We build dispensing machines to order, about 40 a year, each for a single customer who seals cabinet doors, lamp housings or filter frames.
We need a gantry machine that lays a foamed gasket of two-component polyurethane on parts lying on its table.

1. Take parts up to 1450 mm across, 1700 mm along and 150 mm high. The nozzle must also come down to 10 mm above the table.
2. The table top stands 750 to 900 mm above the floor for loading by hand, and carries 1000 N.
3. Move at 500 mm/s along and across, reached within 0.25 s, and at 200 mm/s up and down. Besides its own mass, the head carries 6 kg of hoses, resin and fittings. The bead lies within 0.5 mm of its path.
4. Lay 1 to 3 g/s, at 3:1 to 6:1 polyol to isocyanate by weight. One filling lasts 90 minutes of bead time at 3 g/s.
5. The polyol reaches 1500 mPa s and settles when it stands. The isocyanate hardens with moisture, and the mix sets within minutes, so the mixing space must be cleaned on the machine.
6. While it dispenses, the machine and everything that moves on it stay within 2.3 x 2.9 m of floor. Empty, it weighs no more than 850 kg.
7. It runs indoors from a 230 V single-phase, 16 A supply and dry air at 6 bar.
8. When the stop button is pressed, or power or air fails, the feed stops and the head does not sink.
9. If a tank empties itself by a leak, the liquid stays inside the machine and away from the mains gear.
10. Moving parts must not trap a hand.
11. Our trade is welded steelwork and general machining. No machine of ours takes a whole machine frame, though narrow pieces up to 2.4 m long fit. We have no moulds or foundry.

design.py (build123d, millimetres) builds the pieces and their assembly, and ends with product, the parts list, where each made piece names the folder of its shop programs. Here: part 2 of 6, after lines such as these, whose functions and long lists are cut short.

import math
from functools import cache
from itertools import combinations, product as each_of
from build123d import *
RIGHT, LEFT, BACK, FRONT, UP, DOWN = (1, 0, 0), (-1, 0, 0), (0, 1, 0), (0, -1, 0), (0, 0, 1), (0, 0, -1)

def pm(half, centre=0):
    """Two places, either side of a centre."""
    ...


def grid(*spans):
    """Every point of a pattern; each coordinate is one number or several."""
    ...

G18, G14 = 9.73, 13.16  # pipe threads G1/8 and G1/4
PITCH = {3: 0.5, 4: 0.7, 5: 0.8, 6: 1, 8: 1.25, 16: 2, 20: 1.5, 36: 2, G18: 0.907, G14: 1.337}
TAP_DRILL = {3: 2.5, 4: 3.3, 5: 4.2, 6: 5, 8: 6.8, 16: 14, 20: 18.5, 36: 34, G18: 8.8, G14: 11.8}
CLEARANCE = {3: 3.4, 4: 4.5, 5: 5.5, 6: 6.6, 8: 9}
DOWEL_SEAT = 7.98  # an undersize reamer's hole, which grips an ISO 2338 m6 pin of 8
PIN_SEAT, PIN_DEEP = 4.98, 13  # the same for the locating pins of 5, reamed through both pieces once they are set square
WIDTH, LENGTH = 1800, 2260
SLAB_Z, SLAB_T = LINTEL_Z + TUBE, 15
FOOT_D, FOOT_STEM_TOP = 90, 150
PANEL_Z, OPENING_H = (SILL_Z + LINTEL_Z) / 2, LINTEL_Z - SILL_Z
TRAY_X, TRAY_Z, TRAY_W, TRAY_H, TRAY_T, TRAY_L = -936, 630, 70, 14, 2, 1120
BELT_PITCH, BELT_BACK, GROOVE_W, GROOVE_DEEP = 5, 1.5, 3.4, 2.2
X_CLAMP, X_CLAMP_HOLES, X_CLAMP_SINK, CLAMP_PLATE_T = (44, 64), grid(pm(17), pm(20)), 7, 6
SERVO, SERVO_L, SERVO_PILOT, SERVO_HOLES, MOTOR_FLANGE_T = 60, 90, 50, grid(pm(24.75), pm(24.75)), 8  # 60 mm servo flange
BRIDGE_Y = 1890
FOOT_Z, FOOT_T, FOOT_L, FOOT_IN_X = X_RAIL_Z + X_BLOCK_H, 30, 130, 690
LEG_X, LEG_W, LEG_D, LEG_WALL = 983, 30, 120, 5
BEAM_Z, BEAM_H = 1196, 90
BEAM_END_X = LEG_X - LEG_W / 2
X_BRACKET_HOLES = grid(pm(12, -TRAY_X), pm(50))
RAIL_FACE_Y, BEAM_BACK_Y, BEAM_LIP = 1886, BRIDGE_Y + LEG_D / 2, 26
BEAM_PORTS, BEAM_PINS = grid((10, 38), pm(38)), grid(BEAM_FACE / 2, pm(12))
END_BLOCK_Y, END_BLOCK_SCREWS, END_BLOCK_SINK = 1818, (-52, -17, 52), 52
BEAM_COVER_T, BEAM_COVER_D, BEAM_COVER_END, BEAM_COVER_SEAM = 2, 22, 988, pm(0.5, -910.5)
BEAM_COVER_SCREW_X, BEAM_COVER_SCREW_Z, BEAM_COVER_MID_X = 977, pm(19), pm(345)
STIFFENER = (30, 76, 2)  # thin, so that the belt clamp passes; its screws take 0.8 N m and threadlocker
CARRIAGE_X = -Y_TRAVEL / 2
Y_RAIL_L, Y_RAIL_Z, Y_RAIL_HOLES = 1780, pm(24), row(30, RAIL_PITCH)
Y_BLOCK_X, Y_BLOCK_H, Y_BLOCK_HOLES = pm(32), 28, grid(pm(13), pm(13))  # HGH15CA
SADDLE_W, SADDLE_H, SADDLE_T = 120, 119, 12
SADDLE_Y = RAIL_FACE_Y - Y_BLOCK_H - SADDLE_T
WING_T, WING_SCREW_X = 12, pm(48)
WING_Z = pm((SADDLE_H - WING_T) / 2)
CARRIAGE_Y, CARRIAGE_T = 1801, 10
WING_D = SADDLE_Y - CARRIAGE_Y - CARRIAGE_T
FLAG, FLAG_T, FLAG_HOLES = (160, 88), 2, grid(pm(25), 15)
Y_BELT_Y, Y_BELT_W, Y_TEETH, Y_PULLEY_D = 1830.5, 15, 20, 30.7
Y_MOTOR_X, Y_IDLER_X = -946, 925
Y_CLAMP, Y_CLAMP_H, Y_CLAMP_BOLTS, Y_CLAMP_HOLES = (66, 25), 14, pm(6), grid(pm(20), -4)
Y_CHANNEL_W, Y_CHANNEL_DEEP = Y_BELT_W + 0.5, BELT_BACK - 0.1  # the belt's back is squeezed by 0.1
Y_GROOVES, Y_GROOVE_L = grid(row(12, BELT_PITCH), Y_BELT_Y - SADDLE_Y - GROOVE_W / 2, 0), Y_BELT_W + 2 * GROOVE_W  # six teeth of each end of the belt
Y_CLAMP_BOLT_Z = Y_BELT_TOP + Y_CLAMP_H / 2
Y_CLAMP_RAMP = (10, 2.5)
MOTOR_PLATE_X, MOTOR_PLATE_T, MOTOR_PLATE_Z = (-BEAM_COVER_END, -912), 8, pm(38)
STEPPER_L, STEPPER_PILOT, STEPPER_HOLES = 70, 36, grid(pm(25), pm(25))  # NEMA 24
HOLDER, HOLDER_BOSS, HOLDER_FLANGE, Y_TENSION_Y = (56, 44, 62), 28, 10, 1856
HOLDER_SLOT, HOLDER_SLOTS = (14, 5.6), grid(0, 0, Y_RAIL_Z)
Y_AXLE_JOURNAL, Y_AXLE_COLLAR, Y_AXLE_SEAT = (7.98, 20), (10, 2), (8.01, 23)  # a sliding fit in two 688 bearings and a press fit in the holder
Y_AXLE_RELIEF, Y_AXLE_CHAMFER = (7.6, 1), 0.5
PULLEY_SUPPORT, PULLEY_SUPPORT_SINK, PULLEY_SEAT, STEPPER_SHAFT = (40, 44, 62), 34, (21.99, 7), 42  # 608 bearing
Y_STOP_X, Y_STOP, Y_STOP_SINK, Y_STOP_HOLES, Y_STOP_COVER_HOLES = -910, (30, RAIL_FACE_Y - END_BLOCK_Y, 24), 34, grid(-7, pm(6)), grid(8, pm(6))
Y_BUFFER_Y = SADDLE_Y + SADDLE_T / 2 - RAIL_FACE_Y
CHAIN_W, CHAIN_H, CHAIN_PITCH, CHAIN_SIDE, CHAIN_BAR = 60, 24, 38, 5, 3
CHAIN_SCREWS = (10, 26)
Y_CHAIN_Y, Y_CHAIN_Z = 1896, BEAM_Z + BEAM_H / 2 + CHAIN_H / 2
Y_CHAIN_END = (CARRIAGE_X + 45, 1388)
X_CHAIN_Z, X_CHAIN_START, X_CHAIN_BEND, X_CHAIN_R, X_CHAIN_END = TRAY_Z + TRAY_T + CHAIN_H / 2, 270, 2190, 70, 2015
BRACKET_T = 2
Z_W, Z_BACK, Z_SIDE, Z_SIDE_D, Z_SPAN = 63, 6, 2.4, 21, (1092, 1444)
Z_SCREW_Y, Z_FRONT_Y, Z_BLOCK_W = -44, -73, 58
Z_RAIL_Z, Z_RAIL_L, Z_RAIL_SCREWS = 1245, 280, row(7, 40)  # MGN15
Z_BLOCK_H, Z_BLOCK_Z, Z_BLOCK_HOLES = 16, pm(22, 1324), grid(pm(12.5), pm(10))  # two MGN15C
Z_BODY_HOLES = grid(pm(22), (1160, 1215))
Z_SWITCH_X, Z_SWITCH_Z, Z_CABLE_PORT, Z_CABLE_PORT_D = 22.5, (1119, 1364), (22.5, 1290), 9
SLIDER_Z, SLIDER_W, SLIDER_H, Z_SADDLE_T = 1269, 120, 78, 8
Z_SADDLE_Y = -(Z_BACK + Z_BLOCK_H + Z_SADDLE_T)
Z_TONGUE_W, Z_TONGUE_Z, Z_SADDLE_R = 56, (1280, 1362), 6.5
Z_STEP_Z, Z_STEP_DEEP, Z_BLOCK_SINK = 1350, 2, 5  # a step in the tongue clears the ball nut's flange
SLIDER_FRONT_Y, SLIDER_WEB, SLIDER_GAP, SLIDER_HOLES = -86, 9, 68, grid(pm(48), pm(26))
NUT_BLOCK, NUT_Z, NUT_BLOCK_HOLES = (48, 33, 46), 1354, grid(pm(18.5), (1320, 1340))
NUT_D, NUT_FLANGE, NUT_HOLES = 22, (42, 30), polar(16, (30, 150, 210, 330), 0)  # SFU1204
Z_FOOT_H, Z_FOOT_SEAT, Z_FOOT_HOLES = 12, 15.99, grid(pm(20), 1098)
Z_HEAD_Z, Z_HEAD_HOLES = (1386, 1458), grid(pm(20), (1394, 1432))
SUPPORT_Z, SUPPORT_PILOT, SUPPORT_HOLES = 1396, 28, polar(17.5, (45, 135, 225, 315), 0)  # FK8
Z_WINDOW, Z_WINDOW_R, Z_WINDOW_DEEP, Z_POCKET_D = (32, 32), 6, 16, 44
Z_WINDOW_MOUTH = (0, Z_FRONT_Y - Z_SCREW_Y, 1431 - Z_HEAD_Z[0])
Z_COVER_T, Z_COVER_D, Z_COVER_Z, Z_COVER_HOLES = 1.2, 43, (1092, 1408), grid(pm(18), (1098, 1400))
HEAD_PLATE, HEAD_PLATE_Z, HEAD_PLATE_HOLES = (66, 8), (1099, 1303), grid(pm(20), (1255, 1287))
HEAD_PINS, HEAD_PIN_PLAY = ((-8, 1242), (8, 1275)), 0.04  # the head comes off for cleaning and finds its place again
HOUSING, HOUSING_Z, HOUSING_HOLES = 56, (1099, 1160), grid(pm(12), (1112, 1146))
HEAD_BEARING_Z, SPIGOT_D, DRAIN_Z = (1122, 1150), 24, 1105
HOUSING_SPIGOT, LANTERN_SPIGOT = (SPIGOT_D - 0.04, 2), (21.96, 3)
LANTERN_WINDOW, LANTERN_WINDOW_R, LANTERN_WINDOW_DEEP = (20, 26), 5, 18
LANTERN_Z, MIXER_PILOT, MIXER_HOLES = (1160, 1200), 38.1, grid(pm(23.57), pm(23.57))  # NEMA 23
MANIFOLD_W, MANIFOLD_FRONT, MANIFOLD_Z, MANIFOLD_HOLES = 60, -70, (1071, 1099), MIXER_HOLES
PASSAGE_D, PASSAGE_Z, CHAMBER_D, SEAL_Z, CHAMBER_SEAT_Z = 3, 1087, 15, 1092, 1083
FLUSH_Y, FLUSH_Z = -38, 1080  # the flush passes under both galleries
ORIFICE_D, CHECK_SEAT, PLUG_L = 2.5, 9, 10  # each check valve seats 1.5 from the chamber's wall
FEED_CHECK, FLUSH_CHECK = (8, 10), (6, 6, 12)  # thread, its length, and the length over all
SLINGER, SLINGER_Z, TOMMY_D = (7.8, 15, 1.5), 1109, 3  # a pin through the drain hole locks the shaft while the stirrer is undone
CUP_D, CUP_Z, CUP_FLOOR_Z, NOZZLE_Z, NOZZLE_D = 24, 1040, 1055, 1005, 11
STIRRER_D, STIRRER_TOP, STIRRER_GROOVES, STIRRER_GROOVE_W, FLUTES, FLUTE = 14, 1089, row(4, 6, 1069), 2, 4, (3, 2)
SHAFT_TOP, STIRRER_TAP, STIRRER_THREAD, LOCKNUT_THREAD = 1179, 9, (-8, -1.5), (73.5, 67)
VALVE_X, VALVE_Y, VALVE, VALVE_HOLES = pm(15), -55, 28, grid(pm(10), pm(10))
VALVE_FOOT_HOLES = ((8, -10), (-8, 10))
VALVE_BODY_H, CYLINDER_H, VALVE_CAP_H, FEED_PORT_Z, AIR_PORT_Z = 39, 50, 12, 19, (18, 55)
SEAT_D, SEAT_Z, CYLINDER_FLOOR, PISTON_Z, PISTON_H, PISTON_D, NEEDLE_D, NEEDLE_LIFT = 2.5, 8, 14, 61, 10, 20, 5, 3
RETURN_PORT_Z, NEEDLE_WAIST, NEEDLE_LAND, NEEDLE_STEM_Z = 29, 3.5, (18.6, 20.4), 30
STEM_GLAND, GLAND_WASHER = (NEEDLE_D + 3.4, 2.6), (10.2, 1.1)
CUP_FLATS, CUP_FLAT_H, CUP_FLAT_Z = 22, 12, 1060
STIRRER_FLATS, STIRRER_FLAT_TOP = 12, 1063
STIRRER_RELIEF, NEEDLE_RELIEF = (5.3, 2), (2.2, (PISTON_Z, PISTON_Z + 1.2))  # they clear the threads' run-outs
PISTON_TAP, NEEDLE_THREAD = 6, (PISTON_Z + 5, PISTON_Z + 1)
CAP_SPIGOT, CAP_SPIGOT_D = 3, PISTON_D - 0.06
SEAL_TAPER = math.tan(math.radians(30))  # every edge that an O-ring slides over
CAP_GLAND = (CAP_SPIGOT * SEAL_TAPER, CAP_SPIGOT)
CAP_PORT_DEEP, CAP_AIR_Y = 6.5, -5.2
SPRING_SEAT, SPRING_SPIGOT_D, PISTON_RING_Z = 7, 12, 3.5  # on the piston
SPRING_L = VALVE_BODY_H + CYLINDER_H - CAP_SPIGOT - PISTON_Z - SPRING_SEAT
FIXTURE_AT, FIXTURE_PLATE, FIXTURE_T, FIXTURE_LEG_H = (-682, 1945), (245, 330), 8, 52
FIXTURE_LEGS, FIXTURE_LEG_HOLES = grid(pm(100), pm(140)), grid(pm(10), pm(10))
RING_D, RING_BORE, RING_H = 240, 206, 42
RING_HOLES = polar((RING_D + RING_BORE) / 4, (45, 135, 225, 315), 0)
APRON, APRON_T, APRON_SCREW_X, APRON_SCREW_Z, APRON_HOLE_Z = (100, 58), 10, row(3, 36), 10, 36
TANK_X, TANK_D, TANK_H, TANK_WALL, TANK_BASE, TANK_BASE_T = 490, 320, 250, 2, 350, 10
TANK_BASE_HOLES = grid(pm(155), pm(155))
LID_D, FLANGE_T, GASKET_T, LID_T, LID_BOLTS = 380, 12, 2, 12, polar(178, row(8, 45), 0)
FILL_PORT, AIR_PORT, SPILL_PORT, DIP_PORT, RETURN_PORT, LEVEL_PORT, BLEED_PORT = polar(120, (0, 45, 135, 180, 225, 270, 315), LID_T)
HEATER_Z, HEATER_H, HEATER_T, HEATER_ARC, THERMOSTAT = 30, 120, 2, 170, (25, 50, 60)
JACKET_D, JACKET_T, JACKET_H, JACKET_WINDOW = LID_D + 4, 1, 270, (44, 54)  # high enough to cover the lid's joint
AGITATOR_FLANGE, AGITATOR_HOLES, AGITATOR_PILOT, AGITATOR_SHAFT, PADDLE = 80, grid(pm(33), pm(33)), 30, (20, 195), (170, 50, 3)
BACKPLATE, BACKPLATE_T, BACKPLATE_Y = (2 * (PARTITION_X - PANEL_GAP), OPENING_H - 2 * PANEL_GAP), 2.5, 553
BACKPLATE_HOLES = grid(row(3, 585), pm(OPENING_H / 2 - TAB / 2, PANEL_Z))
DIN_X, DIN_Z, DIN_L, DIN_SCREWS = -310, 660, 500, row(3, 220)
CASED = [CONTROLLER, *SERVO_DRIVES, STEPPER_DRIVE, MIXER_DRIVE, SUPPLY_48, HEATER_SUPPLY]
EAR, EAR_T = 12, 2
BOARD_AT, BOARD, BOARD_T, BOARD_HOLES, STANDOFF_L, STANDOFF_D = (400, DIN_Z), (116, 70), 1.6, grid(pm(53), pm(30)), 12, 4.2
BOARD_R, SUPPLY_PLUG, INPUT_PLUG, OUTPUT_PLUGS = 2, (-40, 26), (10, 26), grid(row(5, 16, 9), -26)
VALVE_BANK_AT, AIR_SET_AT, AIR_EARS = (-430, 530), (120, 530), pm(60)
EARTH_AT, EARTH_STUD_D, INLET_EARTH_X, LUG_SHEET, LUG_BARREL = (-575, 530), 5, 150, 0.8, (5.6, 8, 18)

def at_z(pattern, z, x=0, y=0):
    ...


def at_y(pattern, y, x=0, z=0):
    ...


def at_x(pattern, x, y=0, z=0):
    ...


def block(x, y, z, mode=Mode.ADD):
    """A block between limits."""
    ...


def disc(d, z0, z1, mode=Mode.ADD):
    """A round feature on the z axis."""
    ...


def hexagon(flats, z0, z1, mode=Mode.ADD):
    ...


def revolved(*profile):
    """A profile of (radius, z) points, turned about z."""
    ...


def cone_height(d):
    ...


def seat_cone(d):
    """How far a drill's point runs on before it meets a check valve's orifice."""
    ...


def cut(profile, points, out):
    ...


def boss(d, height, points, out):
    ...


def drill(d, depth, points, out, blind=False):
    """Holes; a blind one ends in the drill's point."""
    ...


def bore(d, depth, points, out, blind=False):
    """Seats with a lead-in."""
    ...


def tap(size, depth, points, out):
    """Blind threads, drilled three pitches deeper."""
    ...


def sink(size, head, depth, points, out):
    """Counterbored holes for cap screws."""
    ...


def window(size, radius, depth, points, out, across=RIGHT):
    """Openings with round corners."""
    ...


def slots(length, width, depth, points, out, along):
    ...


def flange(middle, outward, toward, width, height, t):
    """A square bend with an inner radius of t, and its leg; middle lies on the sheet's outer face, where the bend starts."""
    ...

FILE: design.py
def end_block(side, cover_screws):
    """Stands on a post and takes the beam's end; side is +1 on the right."""
    front = END_BLOCK_Y - BRIDGE_Y
    block(pm(LEG_W / 2), (front, LEG_D / 2), pm(BEAM_H / 2))
    sink(6, END_BLOCK_SINK, BEAM_H, grid(0, END_BLOCK_SCREWS, BEAM_H / 2), UP)
    sink(6, 7, LEG_W, at_x(BEAM_PORTS, side * LEG_W / 2, RAIL_FACE_Y - BRIDGE_Y), (side, 0, 0))
    bore(PIN_SEAT, LEG_W, at_x(BEAM_PINS, side * LEG_W / 2, RAIL_FACE_Y - BRIDGE_Y), (side, 0, 0))
    tap(4, 8, grid(side * (BEAM_COVER_SCREW_X - LEG_X), front, cover_screws), FRONT)


@cache
def make_motor_end_block():
    with BuildPart() as part:
        end_block(-1, MOTOR_PLATE_Z)
    return part.part


@cache
def make_idler_end_block():
    with BuildPart() as part:
        end_block(1, BEAM_COVER_SCREW_Z)
        sink(5, 6, LEG_W, [(LEG_W / 2, Y_TENSION_Y - BRIDGE_Y, 0)], RIGHT)
    return part.part


def cover_channel(start, end):
    """A length of the beam's front; its lips stop short of the end blocks."""
    t, flat = BEAM_COVER_T, BEAM_H / 2 + 1.5 - 2 * BEAM_COVER_T
    left, right = max(start, 2 - BEAM_END_X), min(end, BEAM_END_X - 2)
    block((start, end), (0, t), pm(flat))
    for way in (1, -1):
        flange(((left + right) / 2, 0, way * flat), (0, 0, way), BACK, right - left, BEAM_COVER_D, t)


@cache
def make_beam_cover():
    """Four screws free it, and with it the belt and its tensioner; motor and carriage stay."""
    with BuildPart() as part:
        cover_channel(BEAM_COVER_SEAM[1], BEAM_COVER_END)
        drill(5, BEAM_COVER_T, grid((BEAM_COVER_SCREW_X, *BEAM_COVER_MID_X), 0, BEAM_COVER_SCREW_Z) + at_y(Y_STOP_COVER_HOLES, 0, Y_STOP_X), FRONT)
    return part.part


@cache
def make_pulley_guard():  # lies under the motor plate
    with BuildPart() as part:
        cover_channel(-BEAM_COVER_END, BEAM_COVER_SEAM[0])
        drill(5, BEAM_COVER_T, grid(-BEAM_COVER_SCREW_X, 0, MOTOR_PLATE_Z), FRONT)
        drill(38, BEAM_COVER_T, [(Y_MOTOR_X, 0, 0)], FRONT)
    return part.part


@cache
def make_y_stop_block():
    """Stands between the belt's runs; it carries the left buffer and the cover's left end."""
    wide, deep, high = Y_STOP
    with BuildPart() as part:
        block(pm(wide / 2), (-deep, 0), pm(high / 2))
        sink(4, Y_STOP_SINK, deep, at_y(Y_STOP_HOLES, -deep), FRONT)
        tap(4, 8, at_y(Y_STOP_COVER_HOLES, -deep), FRONT)
        tap(5, 9.5, [(wide / 2, Y_BUFFER_Y, 0)], RIGHT)
    return part.part


@cache
def make_cover_stiffener():
    with BuildPart() as part:
        with BuildSketch(Plane.XZ):
            RectangleRounded(*STIFFENER[:2], 3)
        extrude(amount=-STIFFENER[2])
        drill(4, STIFFENER[2], grid(0, 0, BEAM_COVER_SCREW_Z), FRONT)
    return part.part


@cache
def make_motor_plate():
    """Its origin is the motor's axis."""
    with BuildPart() as part:
        block([x - Y_MOTOR_X for x in MOTOR_PLATE_X], (0, MOTOR_PLATE_T), pm(BEAM_H / 2))
        fillet(part.edges().filter_by(Axis.Y), 2)
        bore(STEPPER_PILOT, MOTOR_PLATE_T, [(0, 0, 0)], FRONT)
        drill(4, MOTOR_PLATE_T, at_y(STEPPER_HOLES, 0), FRONT)
        drill(CLEARANCE[4], MOTOR_PLATE_T, grid(-BEAM_COVER_SCREW_X - Y_MOTOR_X, 0, MOTOR_PLATE_Z), FRONT)
    return part.part


@cache
def make_idler_holder():
    wide, deep, high = HOLDER
    with BuildPart() as part:
        block(pm(wide / 2), (-HOLDER_FLANGE, 0), pm(high / 2))
        block(pm(wide / 2), (-deep, 0), pm(HOLDER_BOSS / 2))
        slots(*HOLDER_SLOT, HOLDER_FLANGE, HOLDER_SLOTS, BACK, RIGHT)
        bore(DOWEL_SEAT, deep, [(0, -deep, 0)], FRONT)
        tap(5, 15, [(wide / 2, Y_TENSION_Y - RAIL_FACE_Y, 0)], RIGHT)
        tap(5, 9.5, [(-wide / 2, Y_BUFFER_Y, 0)], LEFT)
    return part.part


@cache
def make_y_idler_axle():
    """Pressed into the holder up to its collar; the idler's bearings then slide on by hand."""
    neck, wide = Y_AXLE_RELIEF
    low = Y_AXLE_JOURNAL[1]
    high = low + Y_AXLE_COLLAR[1]
    with BuildPart() as part:
        disc(Y_AXLE_JOURNAL[0], 0, low - wide)
        disc(neck, low - wide, high + wide)
        disc(Y_AXLE_COLLAR[0], low, high)
        disc(Y_AXLE_SEAT[0], high + wide, high + Y_AXLE_SEAT[1])
        rims = part.edges().filter_by(GeomType.CIRCLE).sort_by(Axis.Z)
        chamfer([rims[0], rims[-1]], Y_AXLE_CHAMFER)
    return part.part


@cache
def make_pulley_support():
    """Its bearing takes two thirds of the belt's pull off the motor."""
    wide, deep, high = PULLEY_SUPPORT
    with BuildPart() as part:
        block(pm(wide / 2), (-deep, 0), pm(high / 2))
        bore(*PULLEY_SEAT, [(0, -deep, 0)], FRONT)
        drill(17, PULLEY_SEAT[1] + 4, [(0, -deep, 0)], FRONT)
        sink(5, PULLEY_SUPPORT_SINK, deep, grid(0, -deep, Y_RAIL_Z), FRONT)
    return part.part


@cache
def make_x_chain_bracket():
    """Goes from under the left foot plate up to the chain's upper run."""
    t, wide = BRACKET_T, 56
    riser, shelf = FOOT_L / 2 + 12, X_CHAIN_Z + 2 * X_CHAIN_R - CHAIN_H / 2 - FOOT_Z
    end = X_CHAIN_END + CHAIN_PITCH - BRIDGE_Y
    with BuildPart() as part:
        with BuildSketch(Plane.YZ) as section:
            Polygon((38, -t), (riser + t, -t), (riser + t, shelf - t), (end, shelf - t), (end, shelf), (riser, shelf), (riser, 0), (38, 0), align=None)
            for radius, corners in ((t, ((riser, 0), (riser + t, shelf - t))), (2 * t, ((riser + t, -t), (riser, shelf)))):
                fillet([section.vertices().sort_by_distance((*c, 0))[0] for c in corners], radius)
        extrude(amount=wide / 2, both=True)
        drill(5, t, [(x + TRAY_X, y, 0) for x, y in X_BRACKET_HOLES if y > 0], UP)
        drill(CLEARANCE[4], t, grid(0, [X_CHAIN_END + y - BRIDGE_Y for y in CHAIN_SCREWS], shelf), UP)
    return part.part


# ---------------------------------------------------------------- Y carriage and Z module

@cache
def make_saddle():
    with BuildPart() as part:
        block(pm(SADDLE_W / 2), (0, SADDLE_T), pm(SADDLE_H / 2))
        for x, z in grid(Y_BLOCK_X, Y_RAIL_Z):
            sink(4, 4.5, SADDLE_T, at_y(Y_BLOCK_HOLES, 0, x, z), FRONT)
        drill(6, SADDLE_T, grid(WING_SCREW_X, 0, WING_Z), FRONT)
        drill(4, SADDLE_T, grid(Y_CLAMP_BOLTS, 0, Y_CLAMP_BOLT_Z), FRONT)
    return part.part


@cache
def make_carriage_wing():
    with BuildPart() as part:
        block(pm(SADDLE_W / 2), (0, WING_D), pm(WING_T / 2))
        drill(CLEARANCE[6], WING_D, grid(WING_SCREW_X, 0, 0), FRONT)
        drill(4, WING_T, at_z(FLAG_HOLES, WING_T / 2), UP)
        drill(CLEARANCE[4], WING_T, at_z(Y_CLAMP_HOLES, WING_T / 2, y=WING_D), UP)  # a key reaches the belt's clamp
    return part.part


@cache
def make_carriage_plate():
    with BuildPart() as part:
        block(pm(SADDLE_W / 2), (0, CARRIAGE_T), pm(SADDLE_H / 2))
        drill(CLEARANCE[6], CARRIAGE_T, grid(WING_SCREW_X, 0, WING_Z), FRONT)
        drill(5, CARRIAGE_T, at_y(Z_BODY_HOLES, 0, z=-BEAM_Z), FRONT)
    return part.part


@cache
def make_switch_flag():
    with BuildPart() as part:
        with BuildSketch():
            with Locations((0, 4 + FLAG[1] / 2)):
                RectangleRounded(*FLAG, 4)
        extrude(amount=-FLAG_T)
        drill(CLEARANCE[4], FLAG_T, at_z(FLAG_HOLES, 0), UP)
    return part.part


def y_clamp_blank(low, high):
    """The ramps at its front corners ease a swaying beam cover's stiffeners aside."""
    (long, deep), (along, back) = Y_CLAMP, Y_CLAMP_RAMP
    half = [(long / 2 - along, -deep), (long / 2, back - deep), (long / 2, 0)]
    with BuildSketch(Plane.XY.offset(low)) as outline:
        Polygon(*half, *[(-x, y) for x, y in half[::-1]], align=None)
    extrude(outline.sketch, amount=high - low)


@cache
def make_y_clamp_block():
    """The belt lies in a channel; the plate seats on the lands to both sides of it, and the screws stand in the middle of the wider one."""
    with BuildPart() as part:
        y_clamp_blank(-Y_CHANNEL_DEEP, Y_CLAMP_H)
        block(pm(Y_CLAMP[0] / 2), pm(Y_CHANNEL_W / 2, Y_BELT_Y - SADDLE_Y), (-Y_CHANNEL_DEEP, 0), Mode.SUBTRACT)
        sink(4, 5, Y_CLAMP[1], grid(Y_CLAMP_BOLTS, -Y_CLAMP[1], Y_CLAMP_H / 2), FRONT)
        drill(CLEARANCE[4], Y_CLAMP_H + Y_CHANNEL_DEEP, at_z(Y_CLAMP_HOLES, Y_CLAMP_H), UP)
    return part.part


@cache
def make_y_clamp_plate():
    """Its grooves take the teeth of a 5M belt."""
    with BuildPart() as part:
        y_clamp_blank(-CLAMP_PLATE_T, 0)
        slots(Y_GROOVE_L, GROOVE_W, GROOVE_DEEP, Y_GROOVES, UP, BACK)
        drill(4, CLAMP_PLATE_T, at_z(Y_CLAMP_HOLES, 0), UP)
    return part.part


def z_section():
    with BuildSketch() as section:
        with Locations((0, -Z_SIDE_D / 2)):
            RectangleRounded(Z_W, Z_SIDE_D, 1)
        with Locations((0, -Z_SIDE_D / 2 - Z_BACK)):
            Rectangle(Z_W - 2 * Z_SIDE, Z_SIDE_D, mode=Mode.SUBTRACT)
    return section.sketch


@cache
def make_z_body():
    """A channel; its origin is the middle of its back, at its lower end."""
    low = Z_SPAN[0]
    with BuildPart() as part:
        extrude(z_section(), amount=Z_SPAN[1] - low)
        drill(3, Z_BACK, grid(0, 0, [Z_RAIL_Z + z - low for z in Z_RAIL_SCREWS]) + grid(Z_SWITCH_X, 0, [z - low for z in Z_SWITCH_Z]), BACK)
        drill(CLEARANCE[5], Z_BACK, at_y(Z_BODY_HOLES, 0, z=-low), BACK)
        drill(CLEARANCE[4], Z_BACK, at_y(Z_FOOT_HOLES + Z_HEAD_HOLES, 0, z=-low), BACK)
        drill(Z_CABLE_PORT_D, Z_BACK, at_y([Z_CABLE_PORT], 0, z=-low), BACK)
    return part.part


def z_block(low, high, back_holes):
    """The outside of the module's two end blocks, about the screw's axis."""
    back, front = -Z_BACK - Z_SCREW_Y, Z_FRONT_Y - Z_SCREW_Y
    block(pm(Z_BLOCK_W / 2), (front, back), (0, high - low))
    tap(4, 10, at_y(back_holes, back, z=-low), BACK)
    tap(3, 6, at_y([p for p in Z_COVER_HOLES if low < p[1] < high], front, z=-low), FRONT)


@cache
def make_z_foot_block():
    with BuildPart() as part:
        z_block(Z_SPAN[0], Z_SPAN[0] + Z_FOOT_H, Z_FOOT_HOLES)
        bore(Z_FOOT_SEAT, 6, [(0, 0, Z_FOOT_H)], UP)  # 688 bearing
        drill(13, Z_FOOT_H, [(0, 0, Z_FOOT_H)], UP)
    return part.part


@cache
def make_z_head_block():
    """Holds the fixed support and the motor; the window lets a key reach the coupling."""
    low, high = Z_HEAD_Z
    top, floor = high - low, SUPPORT_Z - low
    with BuildPart() as part:
        z_block(low, high, Z_HEAD_HOLES)
        drill(Z_POCKET_D, top - floor, [(0, 0, top)], UP)
        bore(SERVO_PILOT, 4, [(0, 0, top)], UP)
        bore(SUPPORT_PILOT, floor, [(0, 0, floor)], UP)
        window(Z_WINDOW, Z_WINDOW_R, Z_WINDOW_DEEP, [Z_WINDOW_MOUTH], FRONT)
        tap(4, 9, at_z(SERVO_HOLES, top), UP)
        drill(3, floor, at_z(SUPPORT_HOLES, 0), DOWN)
    return part.part


@cache
def make_z_cover():
    t, high = Z_COVER_T, Z_COVER_Z[1] - Z_COVER_Z[0]
    with BuildPart() as part:
        flat = Z_W / 2 - 2 * t
        block(pm(flat), (-t, 0), (0, high))
        for way in (1, -1):
            flange((way * flat, -t, high / 2), (way, 0, 0), BACK, high, Z_COVER_D, t)
        drill(3.8, t, at_y(Z_COVER_HOLES, 0, z=-Z_COVER_Z[0]), BACK)
    return part.part


@cache
def make_z_saddle():
    """Its tongue rises inside the cover to the blocks and the nut; its wings carry the slider, and pass the foot block at the end of the stroke."""
    (low, high), half = (z - SLIDER_Z for z in Z_TONGUE_Z), SLIDER_H / 2
    with BuildPart() as part:
        with BuildSketch(Plane.XZ) as outline:
            right = [(SLIDER_GAP / 2, low), (SLIDER_GAP / 2, -half), (SLIDER_W / 2, -half), (SLIDER_W / 2, half), (Z_TONGUE_W / 2, half), (Z_TONGUE_W / 2, high)]
            Polygon(*right, *[(-x, z) for x, z in right[::-1]], align=None)
            inside = [(way * x, z, 0) for x, z in (right[0], right[4]) for way in (1, -1)]
            fillet([outline.vertices().sort_by_distance(corner)[0] for corner in inside], Z_SADDLE_R)
        extrude(amount=-Z_SADDLE_T)
        block(pm(Z_TONGUE_W / 2), (0, Z_STEP_DEEP), (Z_STEP_Z - SLIDER_Z, high), Mode.SUBTRACT)
        for z in Z_BLOCK_Z:
            sink(3, Z_BLOCK_SINK, Z_SADDLE_T, at_y(Z_BLOCK_HOLES, 0, z=z - SLIDER_Z), FRONT)
        drill(4, Z_SADDLE_T, at_y(NUT_BLOCK_HOLES, 0, z=-SLIDER_Z), FRONT)
        drill(5, Z_SADDLE_T, at_y(SLIDER_HOLES, 0), FRONT)
    return part.part


@cache
def make_nut_block():
    """Its origin is the screw's axis, on its top."""
    wide, deep, high = NUT_BLOCK
    back = Z_SADDLE_Y - Z_SCREW_Y
    with BuildPart() as part:
        block(pm(wide / 2), (back - deep, back), (-high, 0))
        bore(NUT_D, high, [(0, 0, 0)], UP)
        tap(4, 9, NUT_HOLES, UP)
        drill(CLEARANCE[4], deep, at_y(NUT_BLOCK_HOLES, back, z=-NUT_Z), BACK)
    return part.part


@cache
def make_z_slider():
    """Reaches round the module's cover."""
    deep = Z_SADDLE_Y - SLIDER_FRONT_Y
    with BuildPart() as part:
        block(pm(SLIDER_W / 2), (0, deep), pm(SLIDER_H / 2))
        block(pm(SLIDER_GAP / 2), (SLIDER_WEB, deep), pm(SLIDER_H / 2), Mode.SUBTRACT)
        sink(5, 8, deep, at_y(SLIDER_HOLES, 0), FRONT)
        drill(5, SLIDER_WEB, at_y(HEAD_PLATE_HOLES, 0, z=-SLIDER_Z), FRONT)
        bore(PIN_SEAT, SLIDER_WEB, at_y(HEAD_PINS, 0, z=-SLIDER_Z), FRONT)
    return part.part


@cache
def make_y_chain_bracket():
    """Its origin is the middle of the module's back, level with the chain's underside."""
    t, shelf = BRACKET_T, Y_CHAIN_END[1] - CHAIN_H / 2
    end, chain = Y_CHAIN_END[0] + CHAIN_PITCH - CARRIAGE_X, Y_CHAIN_Y - CARRIAGE_Y
    with BuildPart() as part:
        with BuildSketch() as plan:
            Polygon((-Z_BLOCK_W / 2, 2 * t), (Z_BLOCK_W / 2, 2 * t), (Z_BLOCK_W / 2, 20), (end, chain - CHAIN_W / 2), (end, chain + CHAIN_W / 2),
                    (Z_BLOCK_W / 2, chain + CHAIN_W / 2), (-Z_BLOCK_W / 2, 40), align=None)
            fillet([v for v in plan.vertices() if v.Y > 2 * t], 5)
        extrude(amount=-t)
        flange((0, 2 * t, -t), FRONT, UP, Z_BLOCK_W, Z_SPAN[1] - shelf, t)
        drill(5, t, at_y(Z_HEAD_HOLES, 0, z=-shelf), FRONT)
        drill(CLEARANCE[4], t, grid([Y_CHAIN_END[0] + x - CARRIAGE_X for x in CHAIN_SCREWS], chain, 0), UP)
    return part.part


# ---------------------------------------------------------------- mixing head

@cache
def make_head_plate():
    (wide, t), (low, high) = HEAD_PLATE, HEAD_PLATE_Z
    with BuildPart() as part:
        block(pm(wide / 2), (0, t), (0, high - low))
        fillet(part.edges().filter_by(Axis.Y), 2)
        drill(CLEARANCE[5], t, at_y(HEAD_PLATE_HOLES + HOUSING_HOLES, 0, z=-low), FRONT)
        bore(PIN_SEAT + HEAD_PIN_PLAY, t, at_y(HEAD_PINS, t, z=-low), BACK)
    return part.part


@cache
def make_bearing_housing():
    low, high = HOUSING_Z
    with BuildPart() as part:
        block(pm(HOUSING / 2), pm(HOUSING / 2), (0, high - low))
        fillet(part.edges().filter_by(Axis.Z), 2)
        boss(*HOUSING_SPIGOT, [(0, 0, 0)], DOWN)
        bore(22, high - HEAD_BEARING_Z[0], [(0, 0, high - low)], UP)  # two 608 bearings
        drill(17, HEAD_BEARING_Z[0] - low, [(0, 0, HEAD_BEARING_Z[0] - low)], UP)
        drill(10, 2, [(0, 0, 0)], UP)
        drill(4, HOUSING / 2, [(HOUSING / 2, 0, DRAIN_Z - low)], RIGHT)
        tap(4, 9, at_z(MIXER_HOLES, high - low), UP)
        tap(4, 9, at_z(MANIFOLD_HOLES, 0), DOWN)
        tap(5, 9, at_y(HOUSING_HOLES, HOUSING / 2, z=-low), BACK)
    return part.part


@cache
def make_lantern():
    """Carries the stirrer's motor; its spigot holds the upper bearing down."""
    high = LANTERN_Z[1] - LANTERN_Z[0]
    with BuildPart() as part:
        block(pm(HOUSING / 2), pm(HOUSING / 2), (0, high))
        fillet(part.edges().filter_by(Axis.Z), 2)
        boss(*LANTERN_SPIGOT, [(0, 0, 0)], DOWN)
        drill(30, high - 4, [(0, 0, high)], UP)
        bore(MIXER_PILOT, 2.5, [(0, 0, high)], UP)
        drill(18, 7, [(0, 0, 4)], UP)
        for way in (1, -1):
            window(LANTERN_WINDOW, LANTERN_WINDOW_R, LANTERN_WINDOW_DEEP, [(way * HOUSING / 2, 0, high / 2)], (way, 0, 0), BACK)
        drill(CLEARANCE[4], high, at_z(MIXER_HOLES, high), UP)
    return part.part


@cache
def make_manifold():
    """Three galleries run back to the chamber, and each ends in a check valve at its wall: polyol on the left, hardener on the right, solvent and air between them. Its origin is on its top."""
    low, top = MANIFOLD_Z
    high, level, under, half = top - low, PASSAGE_Z - top, FLUSH_Z - top, MANIFOLD_W / 2
    with BuildPart() as part:
        block(pm(half), (MANIFOLD_FRONT, HOUSING / 2), (-high, 0))
        fillet(part.edges().filter_by(Axis.Z), 2)
        bore(SPIGOT_D, 2.2, [(0, 0, 0)], UP)
        bore(16, top - SEAL_Z - 2.2, [(0, 0, -2.2)], UP)
        drill(CHAMBER_D, high, [(0, 0, 0)], UP)
        drill(TAP_DRILL[20], CHAMBER_SEAT_Z - low, [(0, 0, -high)], DOWN)
        drill(20, 9.7, [(0, 0, -high)], DOWN)
        drill(CLEARANCE[4], high, at_z(MANIFOLD_HOLES, 0), UP)
        for x in VALVE_X:
            drill(CLEARANCE[3], high, at_z(VALVE_FOOT_HOLES, 0, x, VALVE_Y), UP)
        drill(7.4, 1.15, grid(VALVE_X, VALVE_Y, 0), UP)
        drill(2.5, -level, grid(VALVE_X, VALVE_Y, 0), UP, blind=True)
        drill(TAP_DRILL[8], -MANIFOLD_FRONT, grid(VALVE_X, MANIFOLD_FRONT, level), FRONT)
        drill(8, PLUG_L + 2.5, grid((*VALVE_X, 0), MANIFOLD_FRONT, level), FRONT)
        for way in (1, -1):
            mouth, out = [(way * half, 0, level)], (way, 0, 0)
            drill(ORIFICE_D, half, mouth, out)
            drill(TAP_DRILL[8], half - CHECK_SEAT - seat_cone(TAP_DRILL[8]), mouth, out, blind=True)
            drill(FEED_CHECK[0], FEED_CHECK[1] + 0.5, mouth, out)
            drill(PASSAGE_D, half, [(way * half, FLUSH_Y, under)], out)
        mouth, reach = [(0, MANIFOLD_FRONT, level)], -MANIFOLD_FRONT - CHECK_SEAT - seat_cone(TAP_DRILL[6])
        drill(TAP_DRILL[8], reach - FLUSH_CHECK[2], mouth, FRONT, blind=True)
        drill(FLUSH_CHECK[0], reach - 3 * PITCH[6], mouth, FRONT)
        drill(TAP_DRILL[6], reach, mouth, FRONT, blind=True)
        drill(ORIFICE_D, -MANIFOLD_FRONT, mouth, FRONT)
        tap(G18, 6, [(half, FLUSH_Y, under)], RIGHT)
        tap(5, 5, [(-half, FLUSH_Y, under)], LEFT)
        drill(TAP_DRILL[5], PASSAGE_Z - low, [(0, FLUSH_Y, -high)], DOWN)
        drill(5, 6.5, [(0, FLUSH_Y, -high)], DOWN)
    return part.part


SHAFT_PROFILE = [(0, 1081), (2, 1081), (2.5, 1081.5), (2.5, STIRRER_TOP), (3.5, STIRRER_TOP), (4, 1090.5), (4, 1118), (5.5, 1118),
                 (5.5, HEAD_BEARING_Z[0]), (4, HEAD_BEARING_Z[0]), (4, 1162.5), (3, 1163.5), (3, SHAFT_TOP - 0.5), (2.5, SHAFT_TOP), (0, SHAFT_TOP)]


@cache
def make_stirrer_shaft():
    with BuildPart() as part:
        with BuildSketch(Plane.XZ):
            Polygon(*[(r, z - STIRRER_TOP) for r, z in SHAFT_PROFILE], align=None)
        revolve(axis=Axis.Z)
        drill(TOMMY_D, 8, [(4, 0, DRAIN_Z - STIRRER_TOP)], RIGHT)
    return part.part


INNER_SPACER, OUTER_SPACER, SPACER_L = (8.2, 11.5), (18, 21.8), HEAD_BEARING_Z[1] - HEAD_BEARING_Z[0] - 7


def spacer(bore_d, d):
    disc(d, 0, SPACER_L)
    disc(bore_d, 0, SPACER_L, Mode.SUBTRACT)


@cache
def make_inner_spacer():
    with BuildPart() as part:
        spacer(*INNER_SPACER)
    return part.part

@cache
def make_outer_spacer():
    with BuildPart() as part:
        spacer(*OUTER_SPACER)
    return part.part


STIRRER_PROFILE = [(0, CUP_FLOOR_Z - 1.4), (3, CUP_FLOOR_Z - 1.4), (STIRRER_D / 2, CUP_FLOOR_Z + 1), (STIRRER_D / 2, 1082), (4.5, 1086), (4.5, STIRRER_TOP), (0, STIRRER_TOP)]


@cache
def make_stirrer():
    """A tapered inlet, a cylinder that ring grooves and flutes part into teeth, and a conical tip with flats for a spanner."""
    wide, deep = FLUTE
    with BuildPart() as part:
        with BuildSketch(Plane.XZ):
            Polygon(*[(r, z - STIRRER_TOP) for r, z in STIRRER_PROFILE], align=None)
            with Locations(*grid(STIRRER_D / 2, [z - STIRRER_TOP for z in STIRRER_GROOVES])):
                Rectangle(2 * deep, STIRRER_GROOVE_W, mode=Mode.SUBTRACT)
        revolve(axis=Axis.Z)
        with PolarLocations(STIRRER_D / 2, FLUTES):
            Box(2 * deep, wide, 80, mode=Mode.SUBTRACT)
        for x in ((-STIRRER_D, -STIRRER_FLATS / 2), (STIRRER_FLATS / 2, STIRRER_D)):
            block(x, pm(STIRRER_D), (CUP_Z - STIRRER_TOP, STIRRER_FLAT_TOP - STIRRER_TOP), Mode.SUBTRACT)
        tap(5, STIRRER_TAP, [(0, 0, 0)], UP)
        drill(*STIRRER_RELIEF, [(0, 0, 0)], UP, blind=True)
    return part.part


CUP_PROFILE = [(0, CUP_Z), (7.5, CUP_Z), (CUP_D / 2, CUP_Z + 10), (CUP_D / 2, MANIFOLD_Z[0]), (8.85, MANIFOLD_Z[0]), (8.85, 1074), (10, 1074), (10, 1079.5),
               (9, 1080.5), (9, CHAMBER_SEAT_Z - 1), (0, CHAMBER_SEAT_Z - 1)]


@cache
def make_mixing_chamber():
    """It seats on its shoulder, which leaves the flat seal five sixths of its thickness."""
    top = CHAMBER_SEAT_Z - 1 - CUP_Z
    with BuildPart() as part:
        with BuildSketch(Plane.XZ):
            Polygon(*[(r, z - CUP_Z) for r, z in CUP_PROFILE], align=None)
        revolve(axis=Axis.Z)
        drill(CHAMBER_D, top + CUP_Z - CUP_FLOOR_Z, [(0, 0, top)], UP, blind=True)
        drill(8, top, [(0, 0, top)], UP)
        with Locations(*grid(pm(CUP_FLATS / 2 + 2), 0, CUP_FLAT_Z - CUP_Z)):
            Box(4, CUP_D, CUP_FLAT_H, mode=Mode.SUBTRACT)
    return part.part


NOZZLE_PROFILE = [(0, NOZZLE_Z), (3, NOZZLE_Z), (NOZZLE_D / 2 - 1, NOZZLE_Z + 5), (NOZZLE_D / 2, CUP_Z - 8), (NOZZLE_D / 2, CUP_Z), (3.2, CUP_Z),
                  (3.2, CUP_Z + 2), (4, CUP_Z + 2), (4, CUP_Z + 10), (3.2, CUP_Z + 10.8), (0, CUP_Z + 10.8)]


@cache
def make_nozzle():
    with BuildPart() as part:
        with BuildSketch(Plane.XZ):
            Polygon(*[(r, z - CUP_Z) for r, z in NOZZLE_PROFILE], align=None)
        revolve(axis=Axis.Z)
        drill(PASSAGE_D, 50, [(0, 0, NOZZLE_Z - CUP_Z)], DOWN)
    return part.part


def valve_block(high):
    with BuildSketch() as outline:
        RectangleRounded(VALVE, VALVE, 2)
    extrude(outline.sketch, amount=high)


@cache
def make_valve_body():
    """The feed enters at the front; the return leaves by either side, and the other side is plugged."""
    top, seat = VALVE_BODY_H, SEAT_Z + cone_height(NEEDLE_D - SEAT_D)
    with BuildPart() as part:
        valve_block(top)
        drill(*STEM_GLAND, [(0, 0, top)], UP)
        drill(NEEDLE_D, top - seat, [(0, 0, top)], UP, blind=True)
        for way in (1, -1):
            tap(G18, 6, [(way * VALVE / 2, 0, RETURN_PORT_Z)], (way, 0, 0))
            drill(4.5, VALVE / 2, [(way * VALVE / 2, 0, RETURN_PORT_Z)], (way, 0, 0))
        drill(SEAT_D, SEAT_Z, [(0, 0, 0)], DOWN)
        tap(G18, 6, [(0, -VALVE / 2, FEED_PORT_Z)], FRONT)
        drill(4.5, VALVE / 2, [(0, -VALVE / 2, FEED_PORT_Z)], FRONT)
        tap(3, 7, at_z(VALVE_HOLES, top), UP)
        tap(3, 9, at_z(VALVE_FOOT_HOLES, 0), DOWN)
    return part.part


@cache
def make_valve_cylinder():
    """The cone at its mouth leads the piston's ring in, and is the gland of the cap's; what passes the stem's seals weeps out of the joint under it."""
    top = CYLINDER_H
    with BuildPart() as part:
        valve_block(top)
        wide, deep = CAP_GLAND
        cut([(0, 0), (PISTON_D / 2 + wide, 0), (PISTON_D / 2, -deep), (PISTON_D / 2, CYLINDER_FLOOR - top), (0, CYLINDER_FLOOR - top)], [(0, 0, top)], UP)
        drill(NEEDLE_D, CYLINDER_FLOOR, [(0, 0, 0)], DOWN)
        drill(*GLAND_WASHER, [(0, 0, 0)], DOWN)
        drill(STEM_GLAND[0], STEM_GLAND[1] + GLAND_WASHER[1], [(0, 0, 0)], DOWN)
        drill(CLEARANCE[3], top, at_z(VALVE_HOLES, top), UP)
        drill(5, 6, [(0, -VALVE / 2, AIR_PORT_Z[0])], FRONT)
    return part.part


@cache
def make_valve_cap():
    """Its port lets air in over the piston."""
    port = AIR_PORT_Z[1] - CYLINDER_H
    with BuildPart() as part:
        valve_block(VALVE_CAP_H)
        disc(CAP_SPIGOT_D, -CAP_SPIGOT, 0)
        sink(3, 7, VALVE_CAP_H, at_z(VALVE_HOLES, VALVE_CAP_H), UP)
        drill(5, VALVE_CAP_H + CAP_SPIGOT, [(0, 0, VALVE_CAP_H)], UP)
        tap(5, CAP_PORT_DEEP, [(0, -VALVE / 2, port)], FRONT)
        drill(2, CAP_SPIGOT + port, [(0, CAP_AIR_Y, -CAP_SPIGOT)], DOWN)
    return part.part


NEEDLE_R = NEEDLE_D / 2 - 0.02
LAND_PLAY = 0.01  # the land seals metal on metal, and is ground to suit the bore of its own valve body
LAND_R = (NEEDLE_D - LAND_PLAY) / 2
WAIST_R = NEEDLE_WAIST / 2
NEEDLE_RAMP = (NEEDLE_R - WAIST_R) / SEAL_TAPER
NEEDLE_PROFILE = [(0, SEAT_Z - 0.87), (0.75, SEAT_Z - 0.87), (WAIST_R, SEAT_Z + 0.87), (WAIST_R, NEEDLE_LAND[0] - NEEDLE_RAMP), (LAND_R, NEEDLE_LAND[0]), (LAND_R, NEEDLE_LAND[1]),
                  (WAIST_R, NEEDLE_LAND[1]), (WAIST_R, NEEDLE_STEM_Z - NEEDLE_RAMP), (NEEDLE_R, NEEDLE_STEM_Z), (NEEDLE_R, PISTON_Z), (1.5, PISTON_Z), (1.5, PISTON_Z + 4.7),
                  (1.2, PISTON_Z + 5), (0, PISTON_Z + 5)]


@cache
def make_needle():
    """Shut, it lets the feed pass its land to the return; lifted, it opens the seat and its land blocks the return."""
    neck, (low, high) = NEEDLE_RELIEF
    with BuildPart() as part:
        with BuildSketch(Plane.XZ):
            Polygon(*NEEDLE_PROFILE, align=None)
            with Locations((neck / 2, low)):
                Rectangle(NEEDLE_R, high - low, align=Align.MIN, mode=Mode.SUBTRACT)
        revolve(axis=Axis.Z)
    return part.part


PISTON_R, PISTON_GROOVE = PISTON_D / 2 - 0.04, (16.5, 2.8)
PISTON_PROFILE = [(0, 0), (PISTON_R - 0.5, 0), (PISTON_R, 0.5), (PISTON_R, SPRING_SEAT - 0.5), (PISTON_R - 0.5, SPRING_SEAT), (SPRING_SPIGOT_D / 2, SPRING_SEAT),
                  (SPRING_SPIGOT_D / 2, PISTON_H - 0.5), (SPRING_SPIGOT_D / 2 - 0.5, PISTON_H), (0, PISTON_H)]


@cache
def make_piston():
    root, wide = PISTON_GROOVE
    with BuildPart() as part:
        with BuildSketch(Plane.XZ):
            Polygon(*PISTON_PROFILE, align=None)
            with Locations((PISTON_D / 2, PISTON_RING_Z)):
                Rectangle(PISTON_D - root, wide, mode=Mode.SUBTRACT)
        revolve(axis=Axis.Z)
        tap(3, PISTON_TAP, [(0, 0, 0)], DOWN)
    return part.part


SPRING_D, SPRING_WIRE, SPRING_COILS, SPRING_FREE = 17, 2, 4, 25.5  # 78 N shut, which holds 54 bar; 109 N open


@cache
def make_needle_spring():
    with BuildPart() as part:
        with BuildSketch():
            Circle(SPRING_D / 2)
            Circle(SPRING_D / 2 - SPRING_WIRE, mode=Mode.SUBTRACT)
        extrude(amount=SPRING_L)
    return part.part


# ---------------------------------------------------------------- ring fixture

@cache
def make_fixture_plate():
    with BuildPart() as part:
        with BuildSketch():
            RectangleRounded(*FIXTURE_PLATE, 3)
            Circle(RING_BORE / 2, mode=Mode.SUBTRACT)
        extrude(amount=FIXTURE_T)
        for x, y in FIXTURE_LEGS:
            drill(CLEARANCE[4], FIXTURE_T, at_z(FIXTURE_LEG_HOLES, 0, x, y), DOWN)
        drill(CLEARANCE[5], FIXTURE_T, RING_HOLES, DOWN)
        for way in (1, -1):
            tap(4, 8, grid(APRON_SCREW_X, way * FIXTURE_PLATE[1] / 2, FIXTURE_T / 2), (0, way, 0))
    return part.part


RING_PROFILE = [(RING_BORE / 2, 0), (RING_D / 2, 0), (RING_D / 2, RING_H - 1), (RING_D / 2 - 1, RING_H), (RING_BORE / 2 + 1, RING_H), (RING_BORE / 2, RING_H - 1)]


@cache
def make_fixture_ring():
    with BuildPart() as part:
        with BuildSketch(Plane.XZ):
            Polygon(*RING_PROFILE, align=None)
        revolve(axis=Axis.Z)
        tap(5, 10, RING_HOLES, DOWN)
    return part.part


LEG_PROFILE = [(0, 0), (8, 0), (10, 2), (10, 16), (11.5, 20), (11.5, FIXTURE_LEG_H - 6), (19, FIXTURE_LEG_H - 6), (19, FIXTURE_LEG_H), (0, FIXTURE_LEG_H)]


@cache
def make_fixture_leg():
    with BuildPart() as part:
        with BuildSketch(Plane.XZ):
            Polygon(*LEG_PROFILE, align=None)
        revolve(axis=Axis.Z)
        drill(4, 6, at_z(FIXTURE_LEG_HOLES, FIXTURE_LEG_H), UP)
    return part.part


@cache
def make_fixture_apron():
    """Its origin is its middle screw."""
    with BuildPart() as part:
        with BuildSketch(Plane.XZ):
            with Locations((0, APRON_SCREW_Z - APRON[1] / 2)):
                RectangleRounded(*APRON, 2)
        extrude(amount=APRON_T)
        drill(CLEARANCE[4], APRON_T, grid(APRON_SCREW_X, 0, 0), BACK)
        drill(10, APRON_T, [(0, 0, APRON_SCREW_Z - APRON_HOLE_Z)], BACK)
    return part.part


# ---------------------------------------------------------------- tanks and backplate

@cache
def make_tank_base():
    with BuildPart() as part:
        with BuildSketch():
            RectangleRounded(TANK_BASE, TANK_BASE, 15)
        extrude(amount=TANK_BASE_T)
        drill(CLEARANCE[6], TANK_BASE_T, at_z(TANK_BASE_HOLES, 0), DOWN)
    return part.part


@cache
def make_tank_shell():
    with BuildPart() as part:
        with BuildSketch():
            Circle(TANK_D / 2)
            Circle(TANK_D / 2 - TANK_WALL, mode=Mode.SUBTRACT)
        extrude(amount=TANK_H)
    return part.part


@cache
def make_tank_jacket():
    """Stands on the base and turns a jet down into the tray; the thermostat lies behind its window."""
    with BuildPart() as part:
        with BuildSketch():
            Circle(JACKET_D / 2)
            Circle(JACKET_D / 2 - JACKET_T, mode=Mode.SUBTRACT)
        extrude(amount=JACKET_H)
        window(JACKET_WINDOW, 5, 10, [(JACKET_D / 2 + 1, 0, HEATER_Z + HEATER_H / 2 - TANK_BASE_T)], RIGHT, BACK)
    return part.part


def lid_ring(t, bolt_d, opening=0):
    with BuildSketch() as outline:
        Circle(LID_D / 2)
        if opening:
            Circle(opening / 2, mode=Mode.SUBTRACT)
    extrude(outline.sketch, amount=t)
    drill(bolt_d, t, LID_BOLTS, DOWN)


@cache
def make_tank_flange():
    with BuildPart() as part:
        lid_ring(FLANGE_T, 8, TANK_D - 2 * TANK_WALL)
    return part.part


@cache
def make_lid_gasket():
    with BuildPart() as part:
        lid_ring(GASKET_T, CLEARANCE[8], TANK_D)
    return part.part


def lid():
    lid_ring(LID_T, CLEARANCE[8])
    drill(G14, LID_T, [DIP_PORT, SPILL_PORT, AIR_PORT, LEVEL_PORT, RETURN_PORT, BLEED_PORT], UP)
    drill(20, LID_T, [FILL_PORT], UP)


@cache
def make_polyol_lid():
    with BuildPart() as part:
        lid()
        drill(AGITATOR_PILOT + 0.5, LID_T, [(0, 0, LID_T)], UP)
        tap(4, 7.5, at_z(AGITATOR_HOLES, LID_T), UP)
    return part.part


@cache
def make_agitator_gasket():
    with BuildPart() as part:
        with BuildSketch():
            RectangleRounded(AGITATOR_FLANGE, AGITATOR_FLANGE, 5)
            Circle(AGITATOR_PILOT / 2 + 1, mode=Mode.SUBTRACT)
        extrude(amount=GASKET_T)
        drill(CLEARANCE[4], GASKET_T, at_z(AGITATOR_HOLES, 0), DOWN)
    return part.part


@cache
def make_hardener_lid():
    with BuildPart() as part:
        lid()
    return part.part


AGITATOR_SOCKET, AGITATOR_SCREW_Z = (12, 24), -12


@cache
def make_agitator_shaft():
    d, long = AGITATOR_SHAFT
    with BuildPart() as part:
        disc(d, -long, 0)
        bore(*AGITATOR_SOCKET, [(0, 0, 0)], UP, blind=True)
        drill(5, d / 2, [(d / 2, 0, AGITATOR_SCREW_Z)], RIGHT)
    return part.part


@cache
def make_agitator_paddle():
    wide, high, t = PADDLE
    with BuildPart() as part:
        with BuildSketch(Plane.XZ):
            with Locations((0, -high / 2)):
                RectangleRounded(wide, high, 8)
            with Locations(*grid(pm(50), -high / 2)):
                Circle(12, mode=Mode.SUBTRACT)
        extrude(amount=t / 2, both=True)
    return part.part


def ear_holes(units):
    return [(x, z + dz) for x, z, _, high, _ in units for dz in pm(high / 2 + EAR / 2)]


AIR_HOLES = [(x + dx, z) for x, z in (VALVE_BANK_AT, AIR_SET_AT) for dx in AIR_EARS]
DIN_HOLES = grid([DIN_X + x for x in DIN_SCREWS], DIN_Z)
STANDOFF_HOLES = [(BOARD_AT[0] + x, BOARD_AT[1] + z) for x, z in BOARD_HOLES]


@cache
def make_backplate():
    with BuildPart() as part:
        with BuildSketch(Plane.XZ):
            RectangleRounded(*BACKPLATE, 4)
        extrude(amount=-BACKPLATE_T)
        drill(6.5, BACKPLATE_T, at_y(BACKPLATE_HOLES, 0, z=-PANEL_Z), FRONT)
        drill(4, BACKPLATE_T, at_y(ear_holes(CASED) + AIR_HOLES + DIN_HOLES, 0, z=-PANEL_Z), FRONT)
        drill(EARTH_STUD_D, BACKPLATE_T, at_y([EARTH_AT], 0, z=-PANEL_Z), FRONT)
        drill(STANDOFF_D, BACKPLATE_T, at_y(STANDOFF_HOLES, 0, z=-PANEL_Z), FRONT)
    return part.part


@cache
def make_valve_board():
    with BuildPart() as part:
        with BuildSketch():
            RectangleRounded(*BOARD, BOARD_R)
        extrude(amount=BOARD_T)
        drill(3.2, BOARD_T, at_z(BOARD_HOLES, 0), DOWN)
    return part.part


# ---------------------------------------------------------------- standard parts

@cache
def cap_screw(size, length):
    head = {3: 5.5, 4: 7, 5: 8.5, 6: 10, 8: 13}[size]
    with BuildPart() as part:
        disc(size, -length, 0)
        disc(head, 0, size)
        hexagon({3: 2.5, 4: 3, 5: 4, 6: 5, 8: 6}[size], size * 0.45, size, Mode.SUBTRACT)
    return part.part


@cache
def button_screw(size, length):
    head, high = 1.9 * size, 0.55 * size
    with BuildPart() as part:
        with BuildSketch(Plane.XZ):
            with BuildLine():
                Polyline((0.4 * size, high), (0, high), (0, -length), (size / 2, -length), (size / 2, 0), (head / 2, 0))
                RadiusArc((head / 2, 0), (0.4 * size, high), -0.8 * size)
            make_face()
        revolve(axis=Axis.Z)
        hexagon(0.6 * size, 0.3 * high, high, Mode.SUBTRACT)
    return part.part


@cache
def flat_screw(length):
    """M4 countersunk."""
    with BuildPart() as part:
        add(revolved((0, 0), (4.48, 0), (2, -2.48), (2, -length), (0, -length)))
        hexagon(2.5, -1.7, 0, Mode.SUBTRACT)
    return part.part


@cache
def set_screw(size, length):
    with BuildPart() as part:
        disc(size, -length, 0)
        hexagon(size / 2, -size / 2, 0, Mode.SUBTRACT)
    return part.part


@cache
def nut(size, flats, high):
    with BuildPart() as part:
        hexagon(flats, 0, high)
        disc(size, 0, high, Mode.SUBTRACT)
    return part.part


@cache
def ring_lug():
    """Crimp terminal for an M5 stud; its barrel lies along x."""
    d, start, end = LUG_BARREL
    with BuildPart() as part:
        disc(10, 0, LUG_SHEET)
        block((0, start + 2), pm(2), (0, LUG_SHEET))
        with Locations(((start + end) / 2, 0, d / 2 + 0.2)):
            Cylinder(d / 2, end - start, rotation=(0, 90, 0))
        disc(5.3, 0, LUG_SHEET, Mode.SUBTRACT)
    return part.part


@cache
def sleeve(bore_d, d, high):
    """Washers, bearing rings, seals and pins."""
    with BuildPart() as part:
        disc(d, 0, high)
        if bore_d:
            disc(bore_d, 0, high, Mode.SUBTRACT)
    return part.part


@cache
def o_ring(bore_d, cord):
    with BuildPart() as part:
        Torus((bore_d + cord) / 2, cord / 2)
    return part.part


@cache
def rubber_pad(d, high):
    return revolved((0, 0), (d / 2, 0), (0.42 * d, -high), (0, -high))


@cache
def buffer(d, high, size, stud):
    with BuildPart() as part:
        disc(d, 0, high)
        disc(size, -stud, 0)
    return part.part


@cache
def levelling_foot():
    with BuildPart() as part:
        add(revolved((0, 0), (FOOT_D / 2, 0), (FOOT_D / 2, 12), (FOOT_D / 2 - 5, 18), (14, 34), (8, 34), (8, FOOT_STEM_TOP), (0, FOOT_STEM_TOP)))
        hexagon(22, 34, 46)
    return part.part


@cache
def slab():
    with BuildPart() as part:
        Box(WIDTH, LENGTH, SLAB_T, align=(Align.CENTER, Align.CENTER, Align.MIN))
        chamfer(part.edges().group_by(Axis.Z)[-1], 1)
    return part.part


# ---------------------------------------------------------------- bought guides and drives

RAIL_20, RAIL_15, RAIL_MINI = (20, 17.5, 5, 8.5), (15, 15, 4, 5.3), (15, 10, 3, 4.5)  # width, height, screw, counterbore


def rail_outline(rail, play=0):
    wide, high, *_ = rail
    w, h = wide / 2 + play, high + play
    half = [(w, 0), (w, 0.35 * high), (w - 1.5, 0.45 * high), (w - 1.5, 0.65 * high), (w, 0.75 * high), (w, h)]
    return half + [(-x, z) for x, z in half[::-1]]


@cache
def guide_rail(rail, length, holes):
    """A profile rail along y, standing on z = 0; holes without a screw take its caps, which are left off"""
    _, high, size, head = rail
    with BuildPart() as part:
        with BuildSketch(Plane.XZ):
            Polygon(*rail_outline(rail), align=None)
        extrude(amount=length / 2, both=True)
        sink(size, head, high, grid(0, holes, high), UP)
    return part.part


@cache
def guide_block(rail, wide, long, low, top, holes, size, depth):
    with BuildPart() as part:
        block(pm(wide / 2), pm(0.33 * long + 3), (low, top))
        block(pm(wide / 2 - 0.5), pm(long / 2), (low, top - 0.8))
        with BuildSketch(Plane.XZ):
            Polygon(*rail_outline(rail, 0.04), align=None)
        extrude(amount=long / 2, both=True, mode=Mode.SUBTRACT)
        drill(size, depth, at_z(holes, top), UP)
    return part.part
